Hello,

We hire out tackle at carp lakes across Europe. Our fleet is about 6,000 bait boats, each lasts some three seasons, and our own workshops repair them. We need a new radio-controlled bait boat with GPS autopilot and echo sounder, 2,000 a year.

On each trip it takes two separate loads of bait, 1 kg and about 1.3 litres each, and drops either one on command. Most of it is boilies up to 20 mm, but light and floating mixes must leave too. It should work out to 300 m from the bank, make 70 m/min fully laden and come home by itself. Our logs show an average draw of 40 W; at that it must run two hours on a charge. It is charged on board with our 12.6 V chargers, which have 5.5 x 2.1 mm plugs. Between hires, staff must also be able to swap the battery without tools.

Ready for use, it has to fit our lockers, 560 x 360 x 270 mm inside, and weigh no more than 3.5 kg with its battery. Anglers carry it full in one hand, so the lifting point must take 60 N. It lives in rain, chop and weed at 0 to 35 °C, and gets put down on gravel.

Weed and stones ruin propellers. We want to change one on the bank with a single hand tool, and to reach everything else in the workshop with ordinary ones.

We are aiming at a factory cost of €240. The maker is an injection moulder with a small metal shop. They cannot weld plastic or metal, and they will not run a mould with more than two slides.

Regards,
Fleet purchasing

The designer's answer:

**Two kilograms of bait in a 3.3 kg boat**

The bait is three fifths of the boat's own weight, so it settles the layout. At the limits I float 3.5 + 2 = 5.5 kg, and the locker caps the length at 560 mm. I draw about 500 x 320 mm.

A single hull would put a bottom door at the keel, where gravel reaches it. I choose two side hulls with a shallow tunnel between them. The door then lies 45 mm above the keels and drops bait between the propellers instead of into them.

Two hoppers side by side would halve the 86 mm throat to little over 40 mm, and three 20 mm boilies can arch across that. So one load goes in a central hopper with a bottom door, and the other in an open tray that tips over the stern. Each holds about 1.5 litres. The battery goes in the bow to balance the tray.

**Thrust and steering**

One propeller with a rudder needs just as many moving parts through the shell and steers badly at low speed. Two propellers 216 mm apart steer by unequal thrust, even at a standstill, and reverse stops the boat.

Each is driven directly by a 12 V brushed 550 motor. Brushless motors would last longer, but with their controllers they work against €240. At 0.03 N m and 5,500 rpm a motor gives 0.03 x 576 = 17 W. The 42 mm propeller has 30 mm pitch, so without slip it advances 2.75 m/s. The brief asks for 1.17 m/s, which leaves room for heavy slip.

Peak torque is 0.1 N m. The coupling is rated at 0.4 N m. The 1.2 mm drive pin through the 2.5 mm shaft tail sees 0.1 / 0.0025 = 40 N on each shear face, or 47 MPa on the coiled pin's 0.86 mm².

At 2.5 A a motor takes 28 W and turns about 10 W into heat inside a closed plastic hull. Its mount is therefore finned aluminium, standing in the water under the drive cover. The mount's boss reaches through the hull wall to the motor's face, so the motor screws clamp metal only and ABS creep cannot slacken them. A flat on the boss carries the torque into the hull.

The 3 mm stainless shaft runs in two bronze bushes in a greased brass tube, with a lip seal at the wet end. The propeller slides over its pin and is held by one locknut. It comes out through the back of the guard, so one 5 mm socket changes it while a finger holds the blades.

**Letting go of bait**

A servo and latch would need a moving seal, and bait paste and sand jam latches. Plain electromagnets with coils of 3 W and 5 W would take 16 Wh in two hours, a seventh of the battery. I use permanent holding magnets whose coils cancel the field for a moment.

*Door.* It hinges at its front edge, so if it hangs open on the way home the water pushes it toward shut. Ten newtons of bait act 55 mm from the hinge and the magnet 112 mm, so the bait asks 4.9 N of the magnet, which has 30. A cancelled magnet still keeps about 0.9 N, which could hold an empty door or a floating load. A 4 N spring plunger beside it throws the door off; while the door is shut it asks another 3.8 N of the magnet.

Hanging straight down, the door would reach about 67 mm below the guards, and a boat set down on gravel would stand on it. Two heels under its front edge therefore meet the wall of its recess at 50 degrees. It then slants aft and reaches 41 mm below the guards, and the ground folds it up as long as friction stays under 75 / 93 = 0.8 of the load. Bait slides off it through a gap of 67 mm, more than three boilies.

*Tray.* Its pin lies 50 mm behind the middle of the floor, so 1 kg centred over the floor asks 0.5 N m, and the tray itself brings that to about 0.55. Two torsion springs give 0.93 N m. Held down, they pull 0.93 / 0.068 = 14 N at the catch, against the magnet's 60 N. The tray turns 88 degrees; its sloping aft wall then points 29 degrees downward, with its lip about 50 mm behind the stern. A one-way rotary damper slows it, and two rubber buffers stop it.

**A shell that opens again**

Bonded halves would be cheap and dry, but the workshops must get in. Thirteen screws from below and two at the stern hold hull and deck together, each with an O-ring. The deck's tongue presses a 2.2 mm silicone cord into 1.6 mm, a squeeze of 27%. The cord is soft because the shells give between screws up to 130 mm apart. From 0 to 35 °C the air inside would gain 13% in pressure, so a membrane breather relieves it.

At 2,000 a year both shells are injection moulded in ABS, 2.2 mm thick. Thermoformed shells need cheaper tools, but every boss, groove and socket would have to be bonded in. The hull needs one slide, for the openings behind both motors. The deck needs two, for the lamp seats. Guard and tray also stay at two. Pods, covers and guards are the same on both sides; only the propellers are handed. Propellers and handle are PA6-GF30, for stiffness and knocks. Lamp lenses are polycarbonate. Shafts, tubes and mounts are turned. The tray's brackets are laser-cut and bent from 1.5 mm stainless, which suits a shop that cannot weld.

**Power and wiring**

Two hours at 40 W is 80 Wh. Six 18650 cells of 2.6 Ah give 58 Wh; nine give 11.1 x 7.8 = 87 Wh, but near 0 °C a tenth less, 78 Wh. I take nine of the dearer 3.4 Ah cells, 11.1 x 10.2 = 113 Wh, in a pack of 70 x 57 x 57 mm, strapped into a tray under a hatch with two thumb screws.

A ledge in the hatchway carries the battery plug, fuse, charge socket and the only two plugs between hull and deck. The deck is wired complete on the bench, its leads held past the hopper in saddles. Motor and magnet leads from the hull share one six-way plug; the sounder's coaxial cable has the other. The controller hangs under the aft deck in a box that opens downward, clear of bilge water. The GPS receiver lies under the foredeck. The compass is in the port sponson, and the supply leads to the controller run to starboard.

**Assembly and repair**

Motors go into the open hull first, then mounts, shafts, pods, covers, guards and propellers from outside. Transducer, door and battery tray follow. The wired deck is lowered on and screwed down, and the two plugs are pushed in through the hatchway. The tipping tray and battery come last.

Shaft, bushes and seal come out from outside, after propeller, guard, drive pin and cover. A motor needs the deck off, and the tray must come off first because it stands over the two stern screws.

**Check against the brief**

- Locker: met. About 501 x 320 x 242 mm of the 560 x 360 x 270, from the guards' undersides to the tray's rim, aerials on.
- 3.5 kg: not shown. I estimate about 3.3 kg, of which 0.1 kg is wires, and the estimate could be out by the 0.2 kg left. All pieces must be weighed before release, and the shells lightened if the sum is over.
- Two loads of 1 kg and 1.3 litres: met, about 1.5 litres each, released separately. Floating mixes: missed by the hopper, whose lower rim I estimate at 12 mm or more under water, so the last of them floats in the throat; they belong in the tray, and that is to be tested. Lifting that rim clear of the water costs buoyancy, so I ask the buyer: may floating mixes go in the tray only?
- Two hours at 40 W: met by these sums with a new battery, 113 / 40 = 2.8 h, and near 0 °C, with a tenth off, 102 / 40 = 2.5 h. Worn by a fifth and in the cold it keeps 113 x 0.8 x 0.9 = 81 Wh, too close to trust untested. With both motors steadily at 2.5 A it is 10.2 / 5 = 2 h at most. Above 100 Wh the pack also ships under stricter rules.
- 70 m/min laden, 300 m of radio reach and the return by GPS: to be tested on water.
- 60 N lift: the handle sees roughly 11 MPa and each screw 30 N. The deck's flexing round the feet is to be tested.
- Rain, chop and 0 to 35 °C: seals and breather are provided; to be tested in a tank.
- Weed: open. The guards are open at both ends, so strands can reach the propellers; if trials in weed jam them, the front openings must be narrowed; the rear ones must still let the propellers out.
- Three seasons: unproven. I need the running hours from the buyer, then a life test of motors, bushes and lip seals before release.
- Charging on board and battery swap without tools: met. The socket is 5.5 x 2.1 mm and the pack charges to 3 x 4.2 = 12.6 V; thumb screws, strap and plug open by hand.
- Propeller with one tool: met. Everything else with ordinary ones: missed for the magnets, plunger, transducer, lenses with their LEDs, charge display and its pane, which are bonded in and must be cut out; met for the rest, with the stern tube changed together with its pod. The bonded parts must be screwed or clamped on gaskets instead, which adds cost.
- No welding, at most two slides: met.
- €240: not costed, which must be done before release. Brushed motors, direct drive, moulded shells and drive parts shared by both sides serve it.

Some weak spots stay open. With both carriers full the boat trims about 7 degrees by the stern, and I estimate the seam only 17 mm above water at the transom; if it leaks in the tank, the stern needs more volume. The door has no hook: its magnet, less the plunger's push, holds a full hopper to about 5 g, so a boat dropped on hard ground spills its bait. It needs a hook or a stronger magnet. The hopper is a wet well, so the lowest bait gets wet; I ask the buyer whether it may. Door and tray are reset by hand, and until the door is shut it hangs 41 mm below the guards. A stone behind its edge can keep the ground from folding it up, and the heels bear only 8 mm from the hinge, so the boat's weight could then break them. A full load let go ashore also hits them hard. The stop must therefore bear farther from the hinge. Until the stop has proved itself on gravel, the door must be shut before the boat is set down. The shell's screws cut their threads in ABS, which will wear if the workshop is careless; if they strip in repair trials, the bosses must get brass inserts.

The model that follows still has the bonded seats, the short heels and the low hopper rim. Next:

1. Redraw the door's stop and its hold, then try both on gravel and with bait; release waits for it.
2. Redraw the bonded parts' seats and check them for leaks, also before release.
3. Get the buyer's answers before releasing the hull.
4. Test the pack in the cold, fresh and worn, also before release.

design.py (build123d, millimetres) builds the pieces and their assembly, and ends with product, the parts list, where each made piece names the folder of its shop programs. Its other words: bodies: what moves as one, the first standing still; joins: how the copies of a body hold; joints: a tree, each at 0 in the pose drawn; holds_by: the pair that keeps a setting, or hand, or load; lifted: off the floor for this move; stops: copies that meet at the end of a range; followers: pushed along until they touch; springs: their two ends; cables: drawn only; order: each copy with the way it comes from, and how far; show: about six seconds of the product at work; in_place: wound, tied or threaded where it sits; yearly: how many are made in a year; spec: the ratings, loads, sizes and flows of such a product; drives: what moves each axis; tools: tool points with their payload; balances: it walks, flies, swims or balances. Part 1 of 3:

FILE: design.py
"""Bait boat with twin propellers, a hopper door, a stern tipper, GPS autopilot and echo sounder."""

import math
from functools import cache

from build123d import *


# The pieces are drawn in boat coordinates: X forward from the ends of the guards, Y to port, Z up from the seam.
STAND = Location(Plane.ZX)

WALL = 2.2  # hull, deck, hatch and tipper
DRAFT = 1
CORE_DRAFT = 0.5  # ribs, bosses and bores

# Lines of the shells. A plan is a control polygon, stern to bow: rows of (x, inner y, outer y), or (x, half breadth).
# A bowl has three plans: its open top, its knee (the straight side, run on to the depth of the floor) and its floor.
# "full" tells for each row how square the turn from side to floor is: 2 is an ellipse.
SIDE_RIM = [(3, 76, 120), (33, 30, 149), (93, 14, 156), (150, 14, 160), (215, 14, 161), (290, 20, 157), (360, 28, 145), (426, 40, 124), (458, 61, 99)]
CENTRE_RIM = [(5, 14), (-2, 48), (4, 92), (60, 104), (200, 108), (330, 102), (420, 88), (473, 58), (502, 22)]
RIM_HEIGHT, RIM_LIP = 4, 3
CREASE_STEP, CREASE_RISE, CREASE_END, CREASE_RUN_OUT = 0.9, 0.8, 425, 60  # the band under the rim ends in a small step, which runs out toward the bow
CREASE_Z, KEEL_Z, ROOF_Z = -36, -124, -86
SIDE_HULL = dict(
    levels=(CREASE_Z, KEEL_Z), flare=1.6,
    top=[(8, 78, 116), (37, 52, 140), (95, 44, 144), (150, 22, 147), (215, 20, 149), (290, 28, 144), (360, 35, 133), (420, 46, 113), (449, 64, 93)],
    knee=[(11, 82, 114), (41, 79, 130), (95, 89, 131), (150, 81, 131), (215, 66, 130), (290, 63, 125), (355, 59, 116), (409, 60, 102), (438, 72, 90)],
    floor=[(92, 106, 109), (98, 105, 110), (115, 105, 111), (155, 104, 111), (215, 101, 108), (260, 99, 104), (290, 97, 102), (305, 96, 101), (311, 97, 100)],
    full=[3.6, 3.6, 3.7, 3.8, 3.4, 2.6, 2.2, 2, 2])
CENTRE_HULL = dict(
    levels=(1 - RIM_HEIGHT, ROOF_Z), flare=1,
    top=[(8, 14), (1, 47), (7, 90), (61, 101), (200, 105), (330, 99), (419, 85), (471, 56), (499, 21)],
    knee=[(9, 14), (2, 46), (8, 88), (62, 97), (200, 101), (330, 95), (416, 80), (465, 52), (492, 19)],
    floor=[(24, 7), (21, 28), (23, 52), (70, 26), (200, 8), (310, 8), (360, 8), (378, 6), (384, 3)],
    full=[3.6, 3.7, 3.7, 2.3, 2.2, 2.2, 2.2, 2.2, 2.2])

# Deck: a bulwark round a flat shelf, with a cabin and two sponsons on it
LIP_HEIGHT, SHELF_Z, SPONSON_Z, CABIN_Z = 3, 14, 38, 57
BULWARK = [(1, 3.5), (3.5, 3.6), (6, 3.7), (8.5, 3.9), (11, 4.5), (13, 5.8), (SHELF_Z, 8)]  # height and inset from the rim
BULWARK_ROOM = [(-0.5, 5.6), (2.5, 5.7), (5.5, 5.9), (8.2, 6.1), (10.2, 6.6), (11.3, 7.4), (SHELF_Z - WALL, 8.6)]
CABIN = dict(
    levels=(SHELF_Z - 1, CABIN_Z), flare=1,
    top=[(128, 30), (128, 80), (150, 100), (215, 103), (290, 100), (360, 92), (420, 70), (462, 44), (484, 15)],
    knee=[(133, 29), (133, 76), (153, 94), (215, 98), (290, 95), (360, 88), (417, 64), (452, 39), (469, 13)],
    floor=[(142, 28), (142, 66), (158, 81), (215, 87), (290, 84), (360, 78), (402, 57), (420, 32), (426, 10)],
    full=[2, 2, 2, 2, 2, 2, 2, 2, 2])
SPONSON = dict(
    levels=(SHELF_Z - 1, SPONSON_Z), flare=1,
    top=[(44, 104, 122), (64, 96, 135), (110, 92, 141), (160, 82, 145), (215, 78, 146), (290, 76, 140), (355, 74, 129), (402, 76, 115), (424, 84, 100)],
    knee=[(49, 106, 120), (67, 99, 132), (110, 95, 138), (160, 86, 142), (215, 82, 143), (290, 80, 137), (353, 78, 126), (397, 80, 112), (416, 86, 98)],
    floor=[(104, 114, 121), (112, 109, 126), (135, 106, 130), (170, 105, 132), (215, 103, 132), (280, 100, 127), (325, 97, 121), (345, 98, 114), (353, 102, 109)],
    full=[2, 2, 2, 2, 2, 2, 2, 2, 2])

# Seal grooves and the tongues that press into them
GROOVE_W, GROOVE_DEPTH, TONGUE_W, TONGUE_H, SEAL_W, SEAL_H = 2.8, 2.6, 2.2, 1, 2.1, 2.2  # rim: a cord of silicone, 30 Shore A
SEAL_ARC = 80  # the cord's round flanks reach so many degrees up and down, and end in narrow flats
RIM_SEAL = 2.7  # middle of the groove, from the rim
FOAM_GROOVE, FOAM_GAP, FOAM_W, FOAM_T = 3.4, 2.1, 3, 3  # hopper and hatch: closed-cell EPDM foam, self-adhesive

# Shell screws, ST2.9, in wells
SIDE_SCREWS = [(70, 143.5), (176, 151), (283, 147), (386, 127)]
SHELL_SCREWS = [(486, 0), *((x, side * y) for x, y in [(442, 57), (158, 50), *SIDE_SCREWS] for side in (1, -1))]
WELL_D, WELL_SEAT, TOWER_D = 6.6, -4, 10.4
BOSS_D, PILOT_D, CLEAR_D = 6.4, 2.3, 3.2  # for ST2.9
SMALL_BOSS_D, SMALL_PILOT_D, SMALL_CLEAR_D = 5, 1.7, 2.4  # for ST2.2
CORD, WELL_RING, SEAT_BOSS_D = 1.2, (5.8, 0.9), 7  # an O-ring 3 x 1.2 round each screw, its seat, and the boss that shuts the seat
STERN_SCREW, STERN_BOSS_Z, STERN_BOSS_D = (17, 65), -58, 8.2  # two more hold the stern shut from above

# Hopper and door
HINGE_X, HINGE_Z, PIVOT_D, PIVOT_PLAY = 261, -76.4, 4, 0.2
DOOR_W, DOOR_L, DOOR_R, DOOR_T, DOOR_RIB, DOOR_GAP = 100, 103, 22, 2, 1.8, 0.8
DOOR_TOP = HINGE_Z + 1.8
DOOR_BORDER, DOOR_RIB_Y, DOOR_RIB_W, DOOR_STIFFENER, DOOR_OPEN = 5, 16.5, 3, 5, 50  # open, it slants aft, so that the ground folds it up
RECESS_Z, PLATE_Z = HINGE_Z + PIVOT_D / 2 + PIVOT_PLAY, HINGE_Z - PIVOT_D / 2 - PIVOT_PLAY
PLATE_Y, PLATE_L, PLATE_W, PLATE_T, PLATE_PITCH, PLATE_HOLE = 46, 18, 8, 1, 11, 2.6
LATCH_X, TAB_W, TAB_END, TAB_BOSS_D, POCKET_END = 149, 31, 144.5, 15, 139.5
KEEPER_T, KEEPER_PITCH, KEEPER_SCREW, KEEPER_EAR = 2, 24, 2, 7
MAGNET_D, MAGNET_L, MAGNET_SCREW, MAGNET_LEAD = 15, 15, 3, 5.2  # permanent holding magnet of 30 N
EJECTOR, EJECTOR_D, EJECTOR_PIN_D, EJECTOR_STROKE = (155.3, 12), 5, 2.5, (-1, 3)  # its 4 N throw an empty door off the 0.9 N that the cancelled magnet keeps
THROAT_X, THROAT_L, THROAT_W, THROAT_R = 206, 83, 86, 14  # at the seam
MOUTH_X, MOUTH_L, MOUTH_W, MOUTH_R, SHOULDER_Z, MOUTH_LIP = 211, 122, 118, 14, 22, 20  # it holds 1.5 litres, a kilogram of boilies
COMB_X, COMB_Y, COMB_Z, COMB_SLOT = (190, 225), 66, -54, 14  # ribs that carry the hull's loom

# Drives
AXIS_Y, AXIS_Z, STEP_X, STEP_T, LAND_Z = 108, -102, 115, 2.4, -84
MOTOR_D, MOTOR_L, MOTOR_PILOT, MOTOR_PILOT_L, MOTOR_HOLES, MOTOR_SHAFT, MOTOR_SHAFT_L = 36, 57, 13, 4.5, 25, 3.175, 16  # 550 motor
MOTOR_LIFT = 5  # the step's hole lets the motor in over the transducer's seat
SEAT_D, BOSS_PLAY, BOSS_FLAT, MOTOR_PAD_D = 34, 0.15, 13, 34.6  # a flat on the mount's boss takes the motor's torque into the step
MOUNT_D, MOUNT_FLANGE, MOUNT_L, MOUNT_BOSS_D, MOUNT_BORE, SPIGOT_D = 35.6, 13.4, 18, 30, 19, 32.2
COUPLING_X, COUPLING_D, COUPLING_L, COUPLING_HUB, SET_SCREWS = 92.4, 12, 18, 5.6, (2.6, 15.4)  # beam coupling
SHAFT_X, SHAFT_L, SHAFT_D, JOURNAL_D, FLAT_L, FLAT_DEPTH = 8.5, 92, 3, 2.97, 7, 0.4
TAIL_D, TAIL_L, TAIL_CONE, THREAD_L = 2.5, 21.5, 15, 7  # the M2.5 thread and the cross hole pass the seal's lip without touching it
TUBE_X, TUBE_D, TUBE_L = 56, 10, 35
BUSH_D, BUSH_L, LIP_SEAL_D, LIP_SEAL_L = 6, 6, 8, 4  # bush ISO 2795 3 x 6 x 6, seal 3 x 8 x 4
BUSH_GRIP, SEAL_GRIP = 0.03, 0.2  # how much larger than their bores they come; the bushes are pressed in on a mandrel that sizes them to H7
POD_X, POD_D, POD_SHOULDER, COLLAR_D, COLLAR_END_D, COLLAR_RIBS, SLEEVE_L = 54, 35.8, 72, 33, 29, 6, 22
SLEEVE_TAPER = 0.6  # degrees a side
CUSHION = 2  # cord of the O-ring by which the cover grips the pod's collar
COVER_X, COVER_L, COVER_D, COVER_T, COVER_FLANGE, COVER_FLANGE_T = 67.5, 47, 40, 1.9, 26.5, 2.5
COVER_SCREW_X, COVER_SCREW_Y = (77.5, 107), 23.5
GUARD_L, GUARD_RAKE, GUARD_FRONT_D, GUARD_REAR_D, GUARD_T, GUARD_FLAT = 65, 11, 61, 52, 2, 27  # its front is raked back from the hull
GUARD_RING, GUARD_WINDOW, GUARD_FLANK = 41, 20, 9  # where the front ring and the windows begin; the flank windows' length toward the hull
GUARD_LAND_X, GUARD_LAND_Z, GUARD_SCREW_X, GUARD_SCREW_Y, GUARD_PEG_X = 66, -71, 40, 14, 56
PROP_X, PROP_PITCH, HUB_D, HUB_L, DRIVE_PIN = 13.5, 30, 10, 16, (1.2, 6)
BLADE = [(3.5, 9, 2.2), (7, 11.5, 2), (11, 14.5, 1.8), (15, 16, 1.5), (18.5, 13.5, 1.2), (20.8, 6, 1)]  # radius, chord, thickness

# Transducer in the port keel
SONAR_X, SONAR_Y, SONAR_L, SONAR_W, SONAR_T, SONAR_SEAT = 205.5, 103.5, 48, 29, 8, 6
SONAR_HOLES, SONAR_EAR_W, SONAR_EAR_DEPTH, SONAR_LEAD_X = 56, 10, 1.2, 218

# Tipper
TIP_X, TIP_RISE, TIP_OPEN, TIP_PIN_D, TIP_PIN_L = 38, 8, 88, 6, 68
BRACKET_T, BRACKET_W, BRACKET_X, BRACKET_L, BRACKET_SCREWS = 1.5, 60, TIP_X - 20, 42, [(TIP_X + x, y) for x in (-8, 14) for y in (-19, 19)]
BASE_W, EAR_W, EAR_HOLE = 52, 14, TIP_PIN_D + 0.3
TIP_Z = SHELF_Z + BRACKET_T + TIP_RISE
TRAY_Z, TRAY_DEPTH, TRAY_FLOOR, TRAY_TOP, TRAY_W, TRAY_TOP_W = TIP_Z + TIP_RISE, 82, (50, 126), (1, 129), 190, 210  # 1.5 litres
LUG_Y, LUG_T, LUG_R, STOP_Y, STOP_T = 24.7, 3, 6.25, 12, 2.2
BUFFER_X, BUFFER_D, BUFFER_T = TIP_X - 15, 8, 2.5
DAMPER_Y, DAMPER_D, DAMPER_L, DAMPER_KEY, DAMPER_COLLAR, DAMPER_SHAFT = -60, 12, 22, (3, 8.5), (14, 1.5), (6, 4, 6)  # key: width, reach; shaft: diameter, flats, length
CHEEKS, CHEEK_T, CHEEK_R, DAMPER_PLAY = (DAMPER_Y + 3.2, DAMPER_Y + 18.5), 2.6, 8.5, 0.15  # two ribs of the tray hold the damper's case
FORK_Y, FORK_X, FORK_L, FORK_W, FORK_H, FORK_SCREWS = DAMPER_Y - 0.5, 5, 28, 15.5, 13.5, [(-3, -10), (13, -10)]  # the bracket that holds its shaft
CATCH_X, CATCH_Z, CATCH_D, CATCH_L, CATCH_SCREW, CATCH_LEAD = 106, 25.7, 20, 20, 4, 7  # permanent holding magnet of 60 N
TIP_KEEPER_T, TIP_KEEPER_PITCH, TIP_KEEPER_SCREW, TIP_KEEPER_EAR = 3, 30, 3, 9
PIN_FLAT, EAR_FLAT = 2.2, 2.4  # from the axis; they key the pin in the starboard ear
SPRING_WIRE, SPRING_R, SPRING_TURNS, SPRING_PITCH, SPRING_LEG, SPRING_FREE = 1.8, 5.1, 11.465, 1.95, 18.5, -102  # the two give 0.93 N m with the tray down; a full tray asks 0.55

# Deck fittings
HATCH_X, HATCH_L, HATCH_W, HATCH_R, COAMING_H, COAMING_FOOT, HATCH_SCREW = 358, 140, 108, 22, 10, 16, 68  # the battery lifts straight out
LEDGE_X, LEDGE_Z, LEDGE_END, LEDGE_RIB = 311, 32, 331, 8  # a ledge in the hatchway carries all that a hand plugs in
HULL_PLUG_Y, FUSE_Y, XT60_Y, CHARGE_Y, COAX_Y, CHARGE_HOLE = -41, -21, 0, 22, 42, 8.2
INLET_L, INLET_W, INLET_PITCH, INLET_EAR, INLET_BELOW, INLET_ABOVE = 18.6, 11.5, 25, 2.5, 13, 2  # the three panel sockets with ears
HANDLE_X, HANDLE_FOOT, HANDLE_BOSS_D, HANDLE_PILOT_D, HAND_ROOM = 226, 76, 8.6, 3.6, (130, 39, 26)  # for ST4.2
HANDLE_L, HANDLE_W, HANDLE_H, HANDLE_LEAN, HANDLE_R, HANDLE_EDGE, HANDLE_T = 172, 24, 54, 12, 34, 9.5, 2.4
HANDLE_RING = (7.6, 0.9)  # seat of an O-ring 5 x 1.2 under each foot
INSERT_D, INSERT_L, INSERT_BOSS_D = 5, 6, 9.4  # brass insert M4
LAMPS = [(426, 93, 1, 104), (42, 113, -1, 117)]  # x and y of the face, the way that it looks, y where the nacelle runs out
LAMP_Z, LAMP_HOLE, NACELLE_W, NACELLE_L, LENS_D = 25, 10, 20, 85, 14
AERIAL_X, AERIAL_Y, SMA_HOLE, AERIAL_L = 160, 118, 6.5, 70
PANEL_X, PANEL_Y, SWITCH_HOLE, DISPLAY_WINDOW, PANE = 292, 112, 12.2, (30, 9), (36, 15, 1)
MODULE_X, MODULE_Y, MODULE_Z, MODULE_PITCH = 222, 117, 26, 52  # radio to starboard, sounder to port
GPS_X, GPS_Z, GPS_PITCH = 443, 35, 36
COMPASS_X, COMPASS_Y, COMPASS_PITCH = 335, 108, 20  # in the port sponson, away from battery, motors and magnets
VENT, VENT_HOLE, DRAIN, BUNG_D = (322, -109), 12.2, (24, 88), 8
SADDLE_X, SADDLE_Y, SADDLE_BASE, SADDLE_WINDOW = (190, 262), 73, (16, 16, 1.5), (14, 15)  # they carry the deck's loom past the hopper

# Inside the boat. The controller hangs under the aft deck, clear of the bilge, with the openings of its box downward.
BOX_X, BOX_Z, BOX_H, BOX_T, STANDOFF = 76, -6, 18, 1.8, 4
BOARD_L, BOARD_W, BOARD_T = 84, 110, 1.6
BOARD_HOLES = [(x, y) for x in (-37, 37) for y in (-50, 50)]
SOCKET_ROW, SOCKET_FRONT = 49, 35
SOCKETS = {  # kind, x and y on the board, angle; the board's +y lies to starboard
    "stern lamp port": ("XH2", -26, -SOCKET_ROW, 0), "bow lamp port": ("XH2", -16.5, -SOCKET_ROW, 0), "sounder": ("XH2", -7, -SOCKET_ROW, 0),
    "display": ("XH2", 2.5, -SOCKET_ROW, 0), "compass": ("XH4", 14.5, -SOCKET_ROW, 0), "motor port": ("VH2", 26.5, -SOCKET_ROW, 0),
    "stern lamp starboard": ("XH2", -26, SOCKET_ROW, 0), "bow lamp starboard": ("XH2", -16.5, SOCKET_ROW, 0), "radio": ("XH4", -2, SOCKET_ROW, 0),
    "GPS": ("XH4", 14.5, SOCKET_ROW, 0), "motor starboard": ("VH2", 26.5, SOCKET_ROW, 0),
    "door magnet": ("XH2", SOCKET_FRONT, 14, 90), "supply": ("XT30", SOCKET_FRONT, 0, 90), "tipper magnet": ("XH2", SOCKET_FRONT, -14, 90)}
PLUGS = {"XH2": (2, 2.5, 7.4, 5.8, 7, 10), "XH4": (4, 2.5, 12.4, 5.8, 7, 10), "VH2": (2, 3.96, 7.9, 8, 9.4, 16.5), "XT30": (2, 5, 10.2, 5.2, 10.7, 18)}  # ways, pitch, length, width, height bare and mated
PIN_HOLES = {"XH2": 1, "XH4": 0.95, "VH2": 1.7, "XT30": 1.8}
BRIDGES = [(14, 28), (14, -28)]  # the two motor drivers
BATTERY_X, BATTERY_L, BATTERY_W, CRADLE_Z, CRADLE_T, CRADLE_H, PAD_T, STRAP_W = 396, 70, 57, -60, 2, 18, 2, 20  # it lies across the bow and trims the loaded tipper
PAD_L, PAD_W, PAD_R = BATTERY_L - 2, BATTERY_W - 3, 3
CRADLE_SCREWS = [(x, y) for x in (-43, 43) for y in (-20, 20)]
BATTERY_LOOP = (50, 30, 15, 1.2)  # span, height, width and thickness of its webbing

UP = (Align.CENTER, Align.CENTER, Align.MIN)
DOWN = (Align.CENTER, Align.CENTER, Align.MAX)
SIDES = (1, -1)


def lean(height, angle=DRAFT):
    """How far a drafted face moves over a height."""
    return abs(height) * math.tan(math.radians(angle))


def polygon_of(rows):
    """A plan's control points, anticlockwise from the middle of its inner side."""
    rows = [row if len(row) == 3 else (row[0], -row[1], row[1]) for row in rows]
    poles = [(x, inner) for x, inner, outer in rows] + [(x, outer) for x, inner, outer in reversed(rows)]
    return poles[5:] + poles[:5]


def faired(poles, steps=3):
    """Points on the closed cubic B-spline of a control polygon."""
    points = []
    for i in range(len(poles)):
        near = [Vector(*poles[(i + k) % len(poles)]) for k in (-1, 0, 1, 2)]
        for t in (k / steps for k in range(steps)):
            weights = ((1 - t) ** 3, 3 * t**3 - 6 * t**2 + 4, -3 * t**3 + 3 * t**2 + 3 * t + 1, t**3)
            points.append(sum((p * (w / 6) for p, w in zip(near, weights)), Vector()))
    return points


def inward(ring):
    """The inward normal at each point of an anticlockwise ring."""
    return [Vector(0, 0, 1).cross(after - before).normalized() for before, after in zip(ring[-1:] + ring[:-1], ring[1:] + ring[:1])]


def level(ring, z, inset=0):
    """The flat face inside a ring at height z, drawn in by inset."""
    points = [p + n * inset + Vector(0, 0, z) for p, n in zip(ring, inward(ring))]
    return Face(Wire([Edge.make_spline(points, periodic=True, parameters=list(range(len(points) + 1)))]))


def waterlines(levels, flare, top, knee, floor, full, wall=0, count=12):
    """Rings and heights of a bowl from its open top to its floor; with wall, those of the room inside it."""
    depth, powers = levels[0] - levels[1], [n for n, _ in polygon_of([(n, 0) for n in full])]
    rings, heights = [], []
    for s in (1 - k / count for k in range(count + 1)):
        h = s**3
        rings.append(faired([Vector(*f) + (Vector(*k) - Vector(*f)) * (1 - (1 - h) ** n) ** (1 / n) + (Vector(*t) - Vector(*k)) * h**flare
                             for t, k, f, n in zip(*map(polygon_of, (top, knee, floor)), powers)]))
        heights.append(levels[1] + depth * (0.985 * h + 0.015 * s))
    lines = []
    for k, (ring, z) in enumerate(zip(rings, heights)):
        a, b = max(k - 1, 0), min(k + 1, count)
        rise = wall * (levels[0] - z) / depth
        slopes = [(q - p).dot(n) / abs(heights[a] - heights[b]) for p, q, n in zip(rings[a], rings[b], inward(ring))]
        lines.append(([p + n * (wall * math.hypot(1, m) - rise * m) for p, n, m in zip(ring, inward(ring), slopes)], z + math.copysign(rise, depth)))
    return lines


def bowl(lines, wall=0, open_at=None):
    """The sections that loft a bowl. open_at draws its top out to another height."""
    rows = waterlines(**lines, wall=wall)
    return [level(ring, z if k or open_at is None else open_at) for k, (ring, z) in enumerate(rows)]


SIDE_RING, CENTRE_RING = faired(polygon_of(SIDE_RIM)), faired(polygon_of(CENTRE_RIM))


def rim_solid(rows, ruled=True):
    """The three-lobed plan of the boat, lofted through rows of (height, inset)."""
    with BuildPart() as rim:
        loft([level(SIDE_RING, z, inset) for z, inset in rows], ruled)
        mirror(about=Plane.XZ)
        loft([level(CENTRE_RING, z, inset) for z, inset in rows], ruled)
    return rim.part


def rim_band(width, z0, z1):
    """A band along the middle of the rim's seal."""
    with BuildPart() as band:
        add(rim_solid([(z0, RIM_SEAL - width / 2), (z1, RIM_SEAL - width / 2)]))
        add(rim_solid([(z0 - 1, RIM_SEAL + width / 2), (z1 + 1, RIM_SEAL + width / 2)]), mode=Mode.SUBTRACT)
    return band.part


def oblong(x, length, width, radius, z, grow=0, y=0):
    """A rectangle with round corners at height z, grown all round."""
    with BuildSketch(Plane.XY.offset(z)) as face:
        with Locations((x, y)):
            RectangleRounded(length + 2 * grow, width + 2 * grow, radius + grow)
    return face.sketch


def throat(z, grow=0):
    return oblong(THROAT_X, THROAT_L, THROAT_W, THROAT_R, z, grow)


def mouth(z, grow=0):
    return oblong(MOUTH_X, MOUTH_L, MOUTH_W, MOUTH_R, z, grow)


def hatchway(z, grow=0):
    return oblong(HATCH_X, HATCH_L, HATCH_W, HATCH_R, z, grow)


def frame(outline, middle, width, z0, z1):
    """A band of a width that runs round an outline, its middle that far outside it."""
    with BuildPart() as band:
        extrude(outline(z0, middle + width / 2), z1 - z0)
        extrude(outline(z0, middle - width / 2), z1 - z0, mode=Mode.SUBTRACT)
    return band.part


def posts(spots, d, tip, root, angle=CORE_DRAFT):
    """Drafted posts or core pins, d across at height tip and growing toward height root."""
    with BuildPart() as part:
        with Locations(Plane((0, 0, tip), (1, 0, 0), (0, 0, math.copysign(1, root - tip)))):
            if angle:
                Cone(d / 2, d / 2 + lean(root - tip, angle), abs(root - tip), align=UP)
            else:
                Cylinder(d / 2, abs(root - tip), align=UP)
    return [Pos(x, y) * part.part for x, y in spots]


def bosses(spots, d, pilot, tip, root):
    """Screw bosses; their drafted pilot holes run down to the wall that they stand on."""
    with BuildPart() as part:
        add(posts([(0, 0)], d, tip, root))
        add(posts([(0, 0)], pilot + 0.06 - 2 * lean(root - tip, CORE_DRAFT), root, tip), mode=Mode.SUBTRACT)
    return [Pos(x, y) * part.part for x, y in spots]


def both(spots):
    """Places on the port side, with their twins to starboard."""
    return [(x, side * y) for side in SIDES for x, y in spots]


def aft_plane(x, y=AXIS_Y, z=AXIS_Z):
    """A plane across the boat that faces aft, with its y up."""
    return Plane((x, y, z), (0, -1, 0), (-1, 0, 0))


def rib(outline, thick, tip, root):
    """A rib with an outline of (x, z), thick across at height tip and drafted toward height root."""
    foot = thick / 2 + lean(root - tip, CORE_DRAFT)
    with BuildPart() as part:
        with BuildSketch(Plane.XZ):
            Polygon(*outline, align=None)
        extrude(amount=thick, both=True)
        with BuildSketch(Plane.YZ):
            Polygon((-thick / 2, tip), (thick / 2, tip), (foot, root), (-foot, root), align=None)
        extrude(amount=100, both=True, mode=Mode.INTERSECT)
    return part.part


def turned(points):
    """A solid of revolution about Z from its outline of (radius, height)."""
    with BuildPart() as part:
        with BuildSketch(Plane.XZ):
            Polygon(*points, align=None)
        revolve(axis=Axis.Z)
    return part.part


# ---------------------------------------------------------------- hull

COVER_SCREWS = [(x, AXIS_Y + side * COVER_SCREW_Y) for x in COVER_SCREW_X for side in SIDES]
OUTER_SCREWS, INNER_SCREWS = COVER_SCREWS[::2], COVER_SCREWS[1::2]
GUARD_SCREWS = [(GUARD_SCREW_X, AXIS_Y + side * GUARD_SCREW_Y) for side in SIDES]
PLATE_SCREWS = both([(HINGE_X + way * PLATE_PITCH / 2, PLATE_Y) for way in SIDES])
SONAR_PILOTS = [(SONAR_X + way * SONAR_HOLES / 2, SONAR_Y) for way in SIDES]
STERN_SCREWS = both([STERN_SCREW])
CRADLE_BOSSES = [(BATTERY_X + y, x) for x, y in CRADLE_SCREWS]
DOOR_MAGNET_Z = DOOR_TOP + KEEPER_T
BELOW = KEEL_Z - 6


def tail_notch(grow=0):
    """The two steps in the tail of a side hull, for the pod and for the guard."""
    wall, step = grow, STEP_X + STEP_T - lean(MOTOR_D / 2, CORE_DRAFT) if grow else STEP_X
    foot, top = step + lean(BELOW - AXIS_Z, CORE_DRAFT), step - lean(LAND_Z + wall - AXIS_Z, CORE_DRAFT)
    with BuildPart() as notch:
        with BuildSketch(Plane.XZ):
            Polygon((-10, BELOW), (foot, BELOW), (top, LAND_Z + wall), (GUARD_LAND_X + wall + lean(LAND_Z - GUARD_LAND_Z, 3), LAND_Z + wall),
                    (GUARD_LAND_X + wall, GUARD_LAND_Z + wall), (-10, GUARD_LAND_Z + wall), align=None)
        extrude(amount=200, both=True)
    return notch.part


def door_recess(grow=0):
    """The recess in the tunnel's roof that takes the door and its tab."""
    half, aft, front = DOOR_W / 2 + DOOR_GAP + grow, HINGE_X - DOOR_L - DOOR_GAP - grow, HINGE_X + PIVOT_D / 2 + PIVOT_PLAY + grow
    pad_x, pad_y = HINGE_X - PLATE_L / 2 - 0.4 + grow, PLATE_Y - PLATE_W / 2 - 0.4 + grow
    with BuildPart() as recess:
        with BuildSketch(Plane.XY.offset(RECESS_Z + grow)) as plan:
            Polygon((aft, -half), (pad_x, -half), (pad_x, -pad_y), (front, -pad_y), (front, pad_y), (pad_x, pad_y), (pad_x, half), (aft, half), align=None)
            fillet(plan.vertices().group_by(Axis.X)[0], DOOR_R + DOOR_GAP + grow)
        extrude(amount=-30, taper=-DRAFT)
        extrude(oblong((POCKET_END + aft + grow + 3) / 2, aft + grow + 3 - POCKET_END, TAB_W + 2 * DOOR_GAP, 1, DOOR_MAGNET_Z + 0.4 + grow, grow), -30, taper=-DRAFT)
        for side in SIDES:
            extrude(oblong(HINGE_X - 1, PLATE_L + 2.8, PLATE_W + 1.4, 0.6, PLATE_Z + grow, grow, side * (PLATE_Y - 0.3)), -20, taper=-DRAFT)
            extrude(oblong(HINGE_X, PIVOT_D + 2 * PIVOT_PLAY - 0.1, PLATE_W + 2, 0.3, RECESS_Z + grow, grow, side * (PLATE_Y - 1.5)), -6, taper=-DRAFT)
    return recess.part


def sonar_seat(grow=0):
    """The oval pocket in the port keel, with a shallow ear at each end."""
    top, gap = KEEL_Z + SONAR_SEAT + grow, 0.3 + grow
    with BuildPart() as seat:
        for z in (top, BELOW):
            with BuildSketch(Plane.XY.offset(z)):
                with Locations((SONAR_X, SONAR_Y)):
                    Ellipse(SONAR_L / 2 + gap + lean(z - top), SONAR_W / 2 + gap + lean(z - top))
        loft(ruled=True)
        with BuildSketch(Plane.XY.offset(KEEL_Z + SONAR_EAR_DEPTH + grow)):
            with Locations((SONAR_X, SONAR_Y)):
                SlotCenterToCenter(SONAR_HOLES + 2, SONAR_EAR_W + 2 * grow)
        extrude(amount=BELOW - KEEL_Z, taper=-DRAFT)
    return seat.part


def crease_step(top, inset, wall):
    """The section just over the crease, where the band that comes down from the rim stands out by its step."""
    crease, rise = waterlines(**SIDE_HULL, wall=wall)[0][0], CREASE_RISE + wall
    rim = [p + n * inset for p, n in zip(SIDE_RING, inward(SIDE_RING))]
    steps = [n * (CREASE_STEP * min(max((CREASE_END - p.X) / CREASE_RUN_OUT, 0), 1)) for p, n in zip(crease, inward(crease))]
    return level([p + (q - p) * (rise / (top - CREASE_Z)) - step for p, q, step in zip(crease, rim, steps)], CREASE_Z + rise)


def hull_body(wall=0):
    """The hull as one solid, or with wall the room inside it."""
    sections = bowl(SIDE_HULL, wall)
    with BuildPart() as side:
        band = [(1, RIM_LIP + wall), (-RIM_HEIGHT - 1, RIM_LIP + wall + 0.2)] if wall else [(1 - RIM_HEIGHT, 0.6)]
        loft([*(level(SIDE_RING, z, inset) for z, inset in band), crease_step(*band[-1], wall), sections[0]], ruled=True)
        loft(sections)
        add(tail_notch(wall), mode=Mode.SUBTRACT)
    with BuildPart() as port:
        add(side.part)
        add(sonar_seat(wall), mode=Mode.SUBTRACT)
    with BuildPart() as body:
        loft(bowl(CENTRE_HULL, wall, 1.5 if wall else None))
        add([port.part, side.part.mirror(Plane.XZ)])
        add(door_recess(wall), mode=Mode.SUBTRACT)
    return body.part


def on_steps(x):
    """Planes across both shafts that face aft."""
    return [aft_plane(x, side * AXIS_Y) for side in SIDES]


def boss_section(play=0):
    """The motor mount's boss, with its flat toward -y."""
    with BuildSketch() as section:
        Circle(MOUNT_BOSS_D / 2 + play)
        split(bisect_by=Plane.ZX.offset(-BOSS_FLAT - play))
    return section.sketch


def step_pins(length=STEP_T + 2):
    """What is cored in both steps: a flat seat for the mount's ring, and a hole for its boss."""
    with BuildPart() as pins:
        for plane in on_steps(STEP_X + STEP_T + 1):
            extrude(plane * boss_section(BOSS_PLAY), STEP_T + 2)
        with Locations(*on_steps(STEP_X)):
            Cylinder(SEAT_D / 2, length, align=UP)
    return pins.part


def magnet_holes(x, screw, lead, z0, z1):
    """The holes in the floor of a magnet's socket, for its screw and its lead."""
    return posts([(x, 0)], screw + 0.2, z0, z1, 0) + posts([(x - lead, 0)], 2.8, z0, z1, 0)


@cache
def hull_outside():
    """The hull's outer form with all that is sunk into it from below."""
    with BuildPart() as outside:
        add(hull_body())
        add(rim_solid([(-RIM_HEIGHT, lean(RIM_HEIGHT, 2)), (0, 0)]))
        with Locations(*on_steps(STEP_X)):
            Cylinder(SEAT_D / 2, 1, align=DOWN)
        add(posts(both(OUTER_SCREWS), 2 * (COVER_FLANGE - COVER_SCREW_Y), LAND_Z, LAND_Z + 14))
        loft([throat(RECESS_Z - 1, lean(RECESS_Z - 1)), throat(0)], mode=Mode.SUBTRACT)
        add(posts([(LATCH_X, 0)], MAGNET_D + 0.2, DOOR_MAGNET_Z + MAGNET_L, DOOR_MAGNET_Z - 1)
            + posts([EJECTOR], EJECTOR_D + 0.1, DOOR_MAGNET_Z + MAGNET_L, DOOR_MAGNET_Z - 1) + posts(SHELL_SCREWS, WELL_D, WELL_SEAT, ROOF_Z)
            + posts(both(COVER_SCREWS), SMALL_PILOT_D, LAND_Z + 8, LAND_Z - 1, 0)
            + posts(both([*GUARD_SCREWS, (GUARD_PEG_X, AXIS_Y)]), PILOT_D, GUARD_LAND_Z + 8.5, GUARD_LAND_Z - 1, 0)
            + posts(PLATE_SCREWS, SMALL_PILOT_D, PLATE_Z + 6.5, PLATE_Z - 1, 0)
            + posts(SONAR_PILOTS, SMALL_PILOT_D, KEEL_Z + 4.5, KEEL_Z, 0), mode=Mode.SUBTRACT)
    return outside.part


@cache
def hull_room():
    """The room inside the hull, round its collar, towers, bosses and ribs, with the grooves and the holes that are cored from above."""
    socket_top = DOOR_MAGNET_Z + MAGNET_L + WALL
    with BuildPart() as collar:
        loft([throat(RECESS_Z, WALL + lean(RECESS_Z)), throat(2, WALL)])
    with BuildPart() as combs:
        with BuildSketch(Plane.XY.offset(COMB_Z)):
            with Locations(*((x, THROAT_W / 2 + 1.5) for x in COMB_X)):
                Rectangle(1.2, COMB_Y + COMB_SLOT / 2 + 2 - THROAT_W / 2, align=(Align.CENTER, Align.MIN))
        extrude(amount=KEEL_Z - COMB_Z, taper=-CORE_DRAFT)
        with BuildSketch(Plane.YZ):
            with Locations((COMB_Y, COMB_Z + 1)):
                Trapezoid(COMB_SLOT + 1, COMB_SLOT, 88, rotation=180, align=(Align.CENTER, Align.MIN))
        extrude(amount=HINGE_X, mode=Mode.SUBTRACT)
        mirror(about=Plane.XZ)
    with BuildPart() as room:
        add(hull_body(WALL))
        add(collar.part, mode=Mode.SUBTRACT)
        add(combs.part, mode=Mode.SUBTRACT)
        with Locations(*on_steps(STEP_X + STEP_T)):
            Cylinder(MOTOR_PAD_D / 2, 1, align=UP, mode=Mode.SUBTRACT)  # a flat land for the motor on the drafted step
        add(posts(SHELL_SCREWS, TOWER_D, 2, ROOF_Z), mode=Mode.SUBTRACT)
        with BuildSketch(Plane.XY.offset(LAND_Z + 9.6)):
            with Locations(*both([(x, y + 2) for x, y in OUTER_SCREWS])):
                SlotCenterToCenter(4, SMALL_BOSS_D, rotation=90)
        extrude(amount=-10.6, taper=-CORE_DRAFT, mode=Mode.SUBTRACT)
        with BuildSketch(Plane.XY.offset(socket_top)):
            SlotCenterPoint(((LATCH_X + EJECTOR[0]) / 2, EJECTOR[1] / 2), EJECTOR, EJECTOR_D + 3)
        extrude(amount=DOOR_MAGNET_Z + 1 - socket_top, taper=-CORE_DRAFT, mode=Mode.SUBTRACT)
        add(posts([(LATCH_X, 0)], MAGNET_D + 2 * WALL, socket_top, DOOR_MAGNET_Z)
            + posts(both(INNER_SCREWS), SMALL_BOSS_D, LAND_Z + 9.6, LAND_Z - 1)
            + posts(both([*GUARD_SCREWS, (GUARD_PEG_X, AXIS_Y)]), BOSS_D, GUARD_LAND_Z + 10.2, GUARD_LAND_Z)
            + posts(PLATE_SCREWS, SMALL_BOSS_D, PLATE_Z + 8.2, PLATE_Z)
            + posts(SONAR_PILOTS, SMALL_BOSS_D - 0.4, KEEL_Z + 6, KEEL_Z)
            + posts([(SONAR_LEAD_X, SONAR_Y)], 8, KEEL_Z + SONAR_SEAT + 8, KEEL_Z + SONAR_SEAT), mode=Mode.SUBTRACT)
        add(bosses(CRADLE_BOSSES, BOSS_D, PILOT_D, CRADLE_Z, ROOF_Z) + bosses(STERN_SCREWS, STERN_BOSS_D, PILOT_D, STERN_BOSS_Z, ROOF_Z), mode=Mode.SUBTRACT)
        add([rim_band(GROOVE_W, -GROOVE_DEPTH, 1.2), *magnet_holes(LATCH_X, MAGNET_SCREW, MAGNET_LEAD, DOOR_MAGNET_Z + MAGNET_L, socket_top + 1),
             *posts([(SONAR_LEAD_X, SONAR_Y)], 4.4, KEEL_Z + SONAR_SEAT, KEEL_Z + SONAR_SEAT + 9, 0),
             *posts(SHELL_SCREWS, CLEAR_D, WELL_SEAT, 0, 0)])
        add(posts(SHELL_SCREWS, WELL_RING[0], -WELL_RING[1], 1, 0) + posts(STERN_SCREWS, WELL_RING[0], STERN_BOSS_Z - WELL_RING[1], STERN_BOSS_Z + 1, 0))
    return room.part


def make_lower_shell():
    with BuildPart() as hull:
        add(hull_outside())
        add([hull_room(), step_pins()], mode=Mode.SUBTRACT)
    return hull.part


# ---------------------------------------------------------------- deck

HATCH_SCREWS = both([(HATCH_X, HATCH_SCREW)])
HANDLE_SCREWS = both([(HANDLE_X, HANDLE_FOOT)])
MODULE_SCREWS = both([(MODULE_X + way * MODULE_PITCH / 2, MODULE_Y) for way in SIDES])
GPS_SCREWS, COMPASS_SCREWS = both([(GPS_X, GPS_PITCH / 2)]), [(COMPASS_X, COMPASS_Y + side * COMPASS_PITCH / 2) for side in SIDES]
BOX_SCREWS = [(BOX_X + x, y) for x, y in BOARD_HOLES]
INLETS = (HULL_PLUG_Y, FUSE_Y, XT60_Y)
INLET_SCREWS = [(LEDGE_X + way * INLET_PITCH / 2, y) for y in INLETS for way in SIDES]
SHELF_SCREWS = BRACKET_SCREWS + [(TIP_X + x, FORK_Y + y) for x, y in FORK_SCREWS]
LENS_SINK, FUNNEL_LIP, FUNNEL_KNEE = 0.6, 1.4, 4.2


def lamp_plane(x, y, way):
    """The seat of a lens, facing the way that the lamp shines."""
    return Plane((x - way * LENS_SINK, y, LAMP_Z), (0, way, 0), (way, 0, 0))


def nacelle(x, y, way, run_out, wall=0):
    """The fairing that carries a lamp on the end of a sponson."""
    with BuildPart() as fairing:
        for back, across, r, drop in ((wall + LENS_SINK * bool(wall), y, NACELLE_W / 2 - wall, 0), (NACELLE_L - wall, run_out, NACELLE_W / 3 - wall, 2)):
            foot = SHELF_Z - 1.5 - 2 * wall - LAMP_Z + drop
            with BuildSketch(Plane((x - way * back, across, LAMP_Z - drop), (0, way, 0), (way, 0, lean(1, 2)))):
                with BuildLine():
                    side = Line((r * 0.995 - foot / 10, foot), (r * 0.995, r / 10))
                    crown = TangentArc(side @ 1, (-r * 0.995, r / 10), tangent=side % 1)
                    Polyline(crown @ 1, (-r * 0.995 + foot / 10, foot), side @ 0)
                make_face()
        loft(ruled=True)
    return fairing.part


def deck_body(wall=0):
    """The deck as one solid, or with wall the room under it."""
    open_at = SHELF_Z - 2 * wall if wall else None
    with BuildPart() as sponson:
        loft(bowl(SPONSON, wall, open_at))
        add([nacelle(*lamp, wall) for lamp in LAMPS])
    with BuildPart() as body:
        add(rim_solid(BULWARK_ROOM if wall else BULWARK, ruled=False))
        loft(bowl(CABIN, wall, open_at and open_at - 0.5))
        add([sponson.part, sponson.part.mirror(Plane.XZ)])
    return body.part


def lamp_pins(x, way, length):
    """The lens seats and holes of one pair of lamps."""
    y = next(lamp[1] for lamp in LAMPS if lamp[0] == x)
    with BuildPart() as pins:
        with Locations(*(lamp_plane(x, side * y, way) for side in SIDES)):
            Cylinder(LENS_D / 2 + 0.2, length, align=UP)
            Cylinder(LAMP_HOLE / 2, WALL + 0.6, align=DOWN)
    return pins.part


def stern_wells(top):
    """The wells in the deck's two towers, up to a height."""
    return posts(STERN_SCREWS, WELL_D, STERN_BOSS_Z - WELL_SEAT, top)


def ledge():
    """The sunk floor at the aft end of the hatchway, with its walls and a rib under its open edge, as one lump."""
    under = LEDGE_Z - WALL
    with BuildPart() as tub:
        loft([hatchway(under - LEDGE_RIB, WALL - lean(CABIN_Z + COAMING_H - under + LEDGE_RIB)), hatchway(CABIN_Z, WALL - lean(COAMING_H))])
        with BuildSketch(Plane.XZ):
            Polygon((0, under), (LEDGE_END - 1.8, under), (LEDGE_END - 1.6, under - LEDGE_RIB), (LEDGE_END - 0.2, under - LEDGE_RIB), (LEDGE_END, under),
                    (LEDGE_END + lean(CABIN_Z - under, 3), CABIN_Z), (0, CABIN_Z), align=None)
        extrude(amount=HATCH_W, both=True, mode=Mode.INTERSECT)
    return tub.part


@cache
def deck_outside():
    """The deck's outer form, with its two towers and all that is sunk into it from above."""
    funnel = WALL / 2 - FOAM_GROOVE / 2 - FUNNEL_LIP
    with BuildPart() as outside:
        add(deck_body())
        add(rim_solid([(0, 0), (LIP_HEIGHT, lean(LIP_HEIGHT, 2))]))
        add([rim_band(TONGUE_W, -TONGUE_H, 1), frame(throat, WALL / 2, FOAM_GROOVE + 2 * FUNNEL_LIP, -TONGUE_H, 1), *posts([(CATCH_X, 0)], CATCH_D + 2 * WALL, CATCH_Z - 1.2, SHELF_Z - 1)])
        add(posts(STERN_SCREWS, TOWER_D, STERN_BOSS_Z, 0) + posts(BOX_SCREWS, BOSS_D, BOX_Z, 0))
        extrude(hatchway(CABIN_Z + COAMING_H, TONGUE_W), -COAMING_H - COAMING_FOOT, taper=-DRAFT)
        extrude(mouth(CABIN_Z + MOUTH_LIP, lean(MOUTH_LIP) + 1.7), -MOUTH_LIP - 1, taper=-DRAFT)
        loft([throat(-2, funnel), throat(FUNNEL_KNEE, funnel + 0.1), mouth(SHOULDER_Z, -lean(CABIN_Z - SHOULDER_Z)), mouth(CABIN_Z + MOUTH_LIP + 1, lean(MOUTH_LIP + 1))], ruled=True, mode=Mode.SUBTRACT)
        loft([hatchway(LEDGE_Z, -lean(CABIN_Z + COAMING_H + 1 - LEDGE_Z)), hatchway(CABIN_Z + COAMING_H + 1)], mode=Mode.SUBTRACT)
        extrude(oblong(PANEL_X, *PANE[:2], 2, SPONSON_Z - PANE[2], 0.2, PANEL_Y), 3, mode=Mode.SUBTRACT)
        add(posts([(CATCH_X, 0)], CATCH_D + 0.2, CATCH_Z - CATCH_L, CATCH_Z) + posts(HATCH_SCREWS, INSERT_D, CABIN_Z - INSERT_L - 2, CABIN_Z + 1, 0)
            + posts(SHELF_SCREWS, PILOT_D, SHELF_Z - 9, SHELF_Z + 1, 0) + posts(INLET_SCREWS, PILOT_D, LEDGE_Z - 8, LEDGE_Z + 1, 0)
            + posts(HANDLE_SCREWS, HANDLE_RING[0], CABIN_Z - HANDLE_RING[1], CABIN_Z + 1, 0) + stern_wells(SHELF_Z + 1), mode=Mode.SUBTRACT)
    return outside.part


@cache
def deck_room():
    """The room under the deck, round its funnel and bosses, with the holes that are cored from below."""
    flange, floor = WALL / 2 + FOAM_GROOVE / 2 + FUNNEL_LIP, CATCH_Z - CATCH_L
    with BuildPart() as funnel:
        loft([throat(-2, flange), throat(FUNNEL_KNEE + 0.8, flange + 0.1), mouth(SHOULDER_Z - 1.4, WALL - lean(CABIN_Z - SHOULDER_Z)), mouth(CABIN_Z, WALL)], ruled=True)
    with BuildPart() as rim_boss:
        with BuildSketch(Plane.XY.offset(-1)):
            with Locations((0, 1.5)):
                SlotCenterToCenter(3, SEAT_BOSS_D, rotation=90)
        extrude(amount=SHELF_Z + 1, taper=-CORE_DRAFT)
        add(posts([(0, 0)], PILOT_D - 0.2, SHELF_Z + 1, -2), mode=Mode.SUBTRACT)
    with BuildPart() as room:
        add(deck_body(WALL))
        add([funnel.part, ledge()], mode=Mode.SUBTRACT)
        add([Pos(x, y) * Rot(0, 0, 180 * (y < 0)) * rim_boss.part for x, y in both(SIDE_SCREWS)]
            + bosses([spot for spot in SHELL_SCREWS if spot not in both(SIDE_SCREWS)], SEAT_BOSS_D, PILOT_D, -1, CABIN_Z - 20)
            + bosses(MODULE_SCREWS, SMALL_BOSS_D, SMALL_PILOT_D, MODULE_Z, SPONSON_Z) + bosses(GPS_SCREWS, SMALL_BOSS_D, SMALL_PILOT_D, GPS_Z, CABIN_Z)
            + bosses(COMPASS_SCREWS, SMALL_BOSS_D, SMALL_PILOT_D, MODULE_Z, SPONSON_Z) + posts(HATCH_SCREWS, INSERT_BOSS_D, CABIN_Z - INSERT_L - 4, CABIN_Z)
            + posts(SHELF_SCREWS, BOSS_D, SHELF_Z - 10.6, SHELF_Z) + posts([(CATCH_X, 0)], CATCH_D + 2 * WALL, floor - WALL, SHELF_Z)
            + posts(STERN_SCREWS, TOWER_D, STERN_BOSS_Z, SHELF_Z) + posts(BOX_SCREWS, BOSS_D, BOX_Z, SHELF_Z) + posts(INLET_SCREWS, BOSS_D, LEDGE_Z - 9.6, LEDGE_Z - 1), mode=Mode.SUBTRACT)
        add([frame(throat, WALL / 2, FOAM_GROOVE, -2, FOAM_GAP), *magnet_holes(CATCH_X, CATCH_SCREW, CATCH_LEAD, floor, floor - WALL - 1), *posts(HANDLE_SCREWS, 4.5, CABIN_Z - HANDLE_RING[1], CABIN_Z - 4, 0),
             *posts(both([(AERIAL_X, AERIAL_Y)]), SMA_HOLE, SPONSON_Z, SPONSON_Z - 4, 0), *posts([(PANEL_X, -PANEL_Y)], SWITCH_HOLE, SPONSON_Z, SPONSON_Z - 4, 0),
             *posts([VENT], VENT_HOLE, SPONSON_Z, SPONSON_Z - 4, 0), *posts([DRAIN], BUNG_D - 0.3, SHELF_Z, SHELF_Z - 4, 0),
             *posts([(LEDGE_X, CHARGE_Y)], CHARGE_HOLE, LEDGE_Z, LEDGE_Z - 4, 0), *posts([(LEDGE_X, COAX_Y)], SMA_HOLE, LEDGE_Z, LEDGE_Z - 4, 0)])
        for y in INLETS:
            extrude(oblong(LEDGE_X, INLET_L, INLET_W, 2, LEDGE_Z, 0.2, y), -11, taper=-CORE_DRAFT)
        extrude(oblong(PANEL_X, *DISPLAY_WINDOW, 1, SPONSON_Z - PANE[2], 0, PANEL_Y), -3)
    return room.part


def stern_pins():
    """What is cored from below where the deck reaches under the seam: a hole in each tower's foot, and the pilots for the control box."""
    return posts(STERN_SCREWS, CLEAR_D, STERN_BOSS_Z, STERN_BOSS_Z - WELL_SEAT, 0) + posts(BOX_SCREWS, PILOT_D - 0.25, SHELF_Z - WALL, BOX_Z)


def make_deck():
    with BuildPart() as deck:
        add(deck_outside())
        add([deck_room(), *stern_pins(), *(lamp_pins(x, way, 2) for x, y, way, run_out in LAMPS)], mode=Mode.SUBTRACT)
    return deck.part


def make_rim_seal():
    """A rounded cord, soft enough for the shells to keep it squeezed between their screws."""
    arc = math.radians(SEAL_ARC)
    flank = [(SEAL_H / 2 * (1 + math.sin(arc * k / 4) / math.sin(arc)), SEAL_W / 2 * math.cos(arc * k / 4)) for k in range(-4, 5)]
    with BuildPart() as seal:
        add(rim_solid([(z, RIM_SEAL - half) for z, half in flank], ruled=False))
        add(rim_solid([(z, RIM_SEAL + half) for z, half in flank], ruled=False), mode=Mode.SUBTRACT)
    return seal.part


def make_hopper_seal():
    with BuildPart() as seal:
        add(frame(lambda z, grow: oblong(0, THROAT_L, THROAT_W, THROAT_R, z, grow), WALL / 2, FOAM_W, 0, FOAM_T))
    return seal.part


def lid_outline(z, grow=0):
    return oblong(0, HATCH_L, HATCH_W, HATCH_R, z, grow)


def make_hatch_seal():
    with BuildPart() as seal:
        add(frame(lid_outline, TONGUE_W / 2, FOAM_W, 0, FOAM_T))
    return seal.part


HATCH_EAR_T = 3


def make_hatch():
    roof, inner, outer = COAMING_H + FOAM_GAP, (TONGUE_W - FOAM_GROOVE) / 2, (TONGUE_W + FOAM_GROOVE) / 2
    with BuildPart() as hatch:
        extrude(lid_outline(0, outer + WALL), roof + WALL, taper=1.5)
        fillet(hatch.edges().group_by(Axis.Z)[-1], 1.5)
        with BuildSketch():
            SlotCenterToCenter(2 * HATCH_SCREW, 15, rotation=90)
        extrude(amount=HATCH_EAR_T, taper=2)
        extrude(lid_outline(0, outer + lean(roof)), roof, taper=DRAFT, mode=Mode.SUBTRACT)
        add(frame(lid_outline, inner - 0.7, 1.4, roof - 3, roof))
        with BuildSketch(Plane.XY.offset(roof)):
            with GridLocations(23, 1, 5, 1):
                Rectangle(1.3, HATCH_W - 2)
        extrude(amount=-2.6)
        with Locations(*both([(0, HATCH_SCREW)])):
            Hole(2.15)
    return hatch.part

def handle_outside(wall=0):
    """The handle as a solid arch, or with wall the channel in it."""
    foot, high = -wall, HANDLE_H
    with BuildPart() as outside:
        with BuildSketch(Plane.XZ) as arch:
            with Locations((0, foot)):
                Trapezoid(HANDLE_L - 2 * wall + 2 * lean(foot, HANDLE_LEAN), high, 90 - HANDLE_LEAN, align=(Align.CENTER, Align.MIN))
            fillet(arch.vertices().group_by(Axis.Y)[-1], HANDLE_R - wall)
        extrude(amount=HANDLE_W, both=True)
        with BuildSketch(Plane.YZ):
            with Locations((0, foot)):
                Trapezoid(HANDLE_W - 2 * wall, high + 1, 90 - 1.5 * DRAFT, align=(Align.CENTER, Align.MIN))
        extrude(amount=HANDLE_L, both=True, mode=Mode.INTERSECT)
        fillet([e for e in outside.edges() if e.center().Z > 1 and abs(e.center().Y) > 1], HANDLE_EDGE - wall)
    return outside.part


def handle_room():
    """The channel under the grip, round a boss and a web in each foot, and the opening for the hand."""
    span, high, corner = HAND_ROOM
    with BuildPart() as foot:
        with BuildSketch(Plane.XY.offset(-3)):
            Rectangle(1.3, 30)
            Circle(HANDLE_BOSS_D / 2)
        extrude(amount=HANDLE_H, taper=-CORE_DRAFT)
        add(posts([(0, 0)], HANDLE_PILOT_D - 2 * lean(HANDLE_H, CORE_DRAFT), HANDLE_H, -4), mode=Mode.SUBTRACT)
    with BuildPart() as room:
        add(handle_outside(HANDLE_T))
        with Locations(*((side * HANDLE_FOOT, 0) for side in SIDES)):
            add(foot.part, mode=Mode.SUBTRACT)
        with BuildSketch(Plane.XZ) as hand:
            with Locations((0, -1)):
                Trapezoid(span, high + 1, 82, align=(Align.CENTER, Align.MIN))
            fillet(hand.vertices().group_by(Axis.Y)[-1], corner)
        extrude(amount=15, both=True)
    return room.part


def make_handle():
    with BuildPart() as handle:
        add(handle_outside())
        add(handle_room(), mode=Mode.SUBTRACT)
    return handle.part


LENS_SPIGOT, LED_D = 5.5, 5


def make_lens():
    r, spigot = LENS_D / 2, LAMP_HOLE / 2 - 0.05
    with BuildPart() as lens:
        with BuildSketch(Plane.XZ):
            with BuildLine():
                Polyline((0, 2.3), (LED_D / 2 - 0.3, 2.3), (LED_D / 2 + 0.07, 2), (LED_D / 2 + 0.14, -LENS_SPIGOT), (spigot - 0.4, -LENS_SPIGOT), (spigot - 0.05, 0.6 - LENS_SPIGOT), (spigot, 0), (r, 0), (r, 1.2))
                TangentArc((0, 4.4), (r, 1.2), tangent=(1, 0))
                Line((0, 4.4), (0, 2.3))
            make_face()
        revolve(axis=Axis.Z)
    return lens.part


def make_pane():
    with BuildPart() as pane:
        extrude(oblong(0, *PANE[:2], 2, 0), PANE[2])
    return pane.part


# ---------------------------------------------------------------- door, about its hinge

def make_door():
    top, half, latch = DOOR_TOP - HINGE_Z, DOOR_W / 2, LATCH_X - HINGE_X
    notch_x, notch_y, thick = -PLATE_L / 2 - 1.6, PLATE_Y - PLATE_W / 2 - 1, DOOR_T + DOOR_RIB

    aft_end, front_end = (THROAT_X + way * (THROAT_L / 2 - 1.5) - HINGE_X for way in (-1, 1))
    stiffener = rib([(aft_end, top - 1), (front_end, top - 1), (front_end - 3, top + DOOR_STIFFENER), (aft_end + 3, top + DOOR_STIFFENER)], 1.2, top + DOOR_STIFFENER + 1, top - 2)  # in the throat
    turn = math.radians(DOOR_OPEN)

    def on_wall(down):
        """Where the recess's front wall, so far below the hinge, meets the open door, drawn on the shut one."""
        ahead = PIVOT_D / 2 + PIVOT_PLAY + lean(RECESS_Z - HINGE_Z + down) - 0.05
        return ahead * math.cos(turn) - down * math.sin(turn), -ahead * math.sin(turn) - down * math.cos(turn)

    heel = rib([(-0.3, -1), (-12, -1), on_wall(8), on_wall(2.5)], DOOR_RIB_W - 0.3, -8, 0)  # it stops the open door

    def outline(inset):
        with BuildSketch() as plan:
            x, y, aft, side = notch_x - inset * 0.8, notch_y - inset * 0.8, inset - DOOR_L, half - inset
            Polygon((aft, -side), (x, -side), (x, -y), (0, -y), (0, y), (x, y), (x, side), (aft, side), align=None)
            fillet(plan.vertices().group_by(Axis.X)[0], DOOR_R - inset)
            fillet([v for v in plan.vertices() if abs(v.X - x) + abs(abs(v.Y) - y) < 0.01], 0.6 + inset * 0.6)
        return plan.sketch

    def tab_boss(width, end):
        with BuildSketch(Plane.XY.offset(top)) as plan:
            with Locations((latch, 0)):
                Circle(width / 2)
                Rectangle(end - latch, width, align=(Align.MIN, Align.CENTER))
        return plan.sketch

    with BuildPart() as door:
        extrude(Pos(0, 0, top) * outline(0), -thick)
        extrude(Pos(0, 0, top - DOOR_T) * outline(DOOR_BORDER), -DOOR_RIB, mode=Mode.SUBTRACT)
        with BuildSketch(Plane.XY.offset(top)):
            with Locations(*both([(0, DOOR_RIB_Y)])):
                Rectangle(DOOR_L - 1, DOOR_RIB_W, align=(Align.MAX, Align.CENTER))
            with Locations((TAB_END - HINGE_X, 0)):
                RectangleRounded(HINGE_X - DOOR_L - TAB_END + 2, TAB_W, 1, align=(Align.MIN, Align.CENTER))
        extrude(amount=-thick)
        extrude(tab_boss(TAB_BOSS_D, -DOOR_L), -thick - 0.8)
        with GridLocations(1, 22, 1, 4):
            add(stiffener)
        with Locations(*both([(0, DOOR_RIB_Y)])):
            add(heel)
        with BuildSketch(Plane.XZ):
            Circle(PIVOT_D / 2 - 0.02)
        extrude(amount=PLATE_Y + 3.1, both=True)
        chamfer([e for e in door.edges() if abs(e.center().Y) > PLATE_Y + 3 and abs(e.center().X) < PIVOT_D], 0.4)
        keeper_screws = both([(latch, KEEPER_PITCH / 2)])
        extrude(tab_boss(TAB_BOSS_D - 4, -DOOR_L - 2), -2.6, mode=Mode.SUBTRACT)  # cored from above
        add(posts(keeper_screws, 2.2, top, -5, 0), mode=Mode.SUBTRACT)
        add(posts(keeper_screws, 4.6, top - DOOR_T, -5, 0), mode=Mode.SUBTRACT)
    return door.part


def make_hinge_plate():
    with BuildPart() as plate:
        with BuildSketch():
            RectangleRounded(PLATE_L, PLATE_W, 0.8)
            with GridLocations(PLATE_PITCH, 1, 2, 1):
                Circle(PLATE_HOLE / 2, mode=Mode.SUBTRACT)
        extrude(amount=PLATE_T)
    return plate.part


def keeper(d, thick, pitch, screw, ear):
    """A magnet's armature: a disc with two ears, each tapped for a screw."""
    with BuildPart() as plate:
        with BuildSketch() as outline:
            Circle(d / 2)
            SlotCenterToCenter(pitch, ear, rotation=90)
            fillet([v for v in outline.vertices() if abs(v.Y) < d / 2 and abs(abs(v.X) - ear / 2) < 0.01], 1)
        extrude(amount=thick)
        with GridLocations(1, pitch, 1, 2):
            Hole(screw / 2)
    return plate.part


def make_door_keeper():
    return keeper(MAGNET_D, KEEPER_T, KEEPER_PITCH, KEEPER_SCREW, KEEPER_EAR)


# ---------------------------------------------------------------- drives; round pieces have z forward along the shaft and y up

def u_section(r, top, x):
    """A half round with drafted sides that rise to top, across the boat at x."""
    with BuildSketch(Plane.YZ.offset(x)) as section:
        with BuildLine():
            turn = math.radians(DRAFT)
            side = Line((r / math.cos(turn) + lean(top), top), (r * math.cos(turn), -r * math.sin(turn)))
            ThreePointArc(side @ 1, (0, -r), (-(side @ 1).X, (side @ 1).Y))
            Polyline((-(side @ 1).X, (side @ 1).Y), (-(side @ 0).X, top), side @ 0)
        make_face()
    return section.sketch
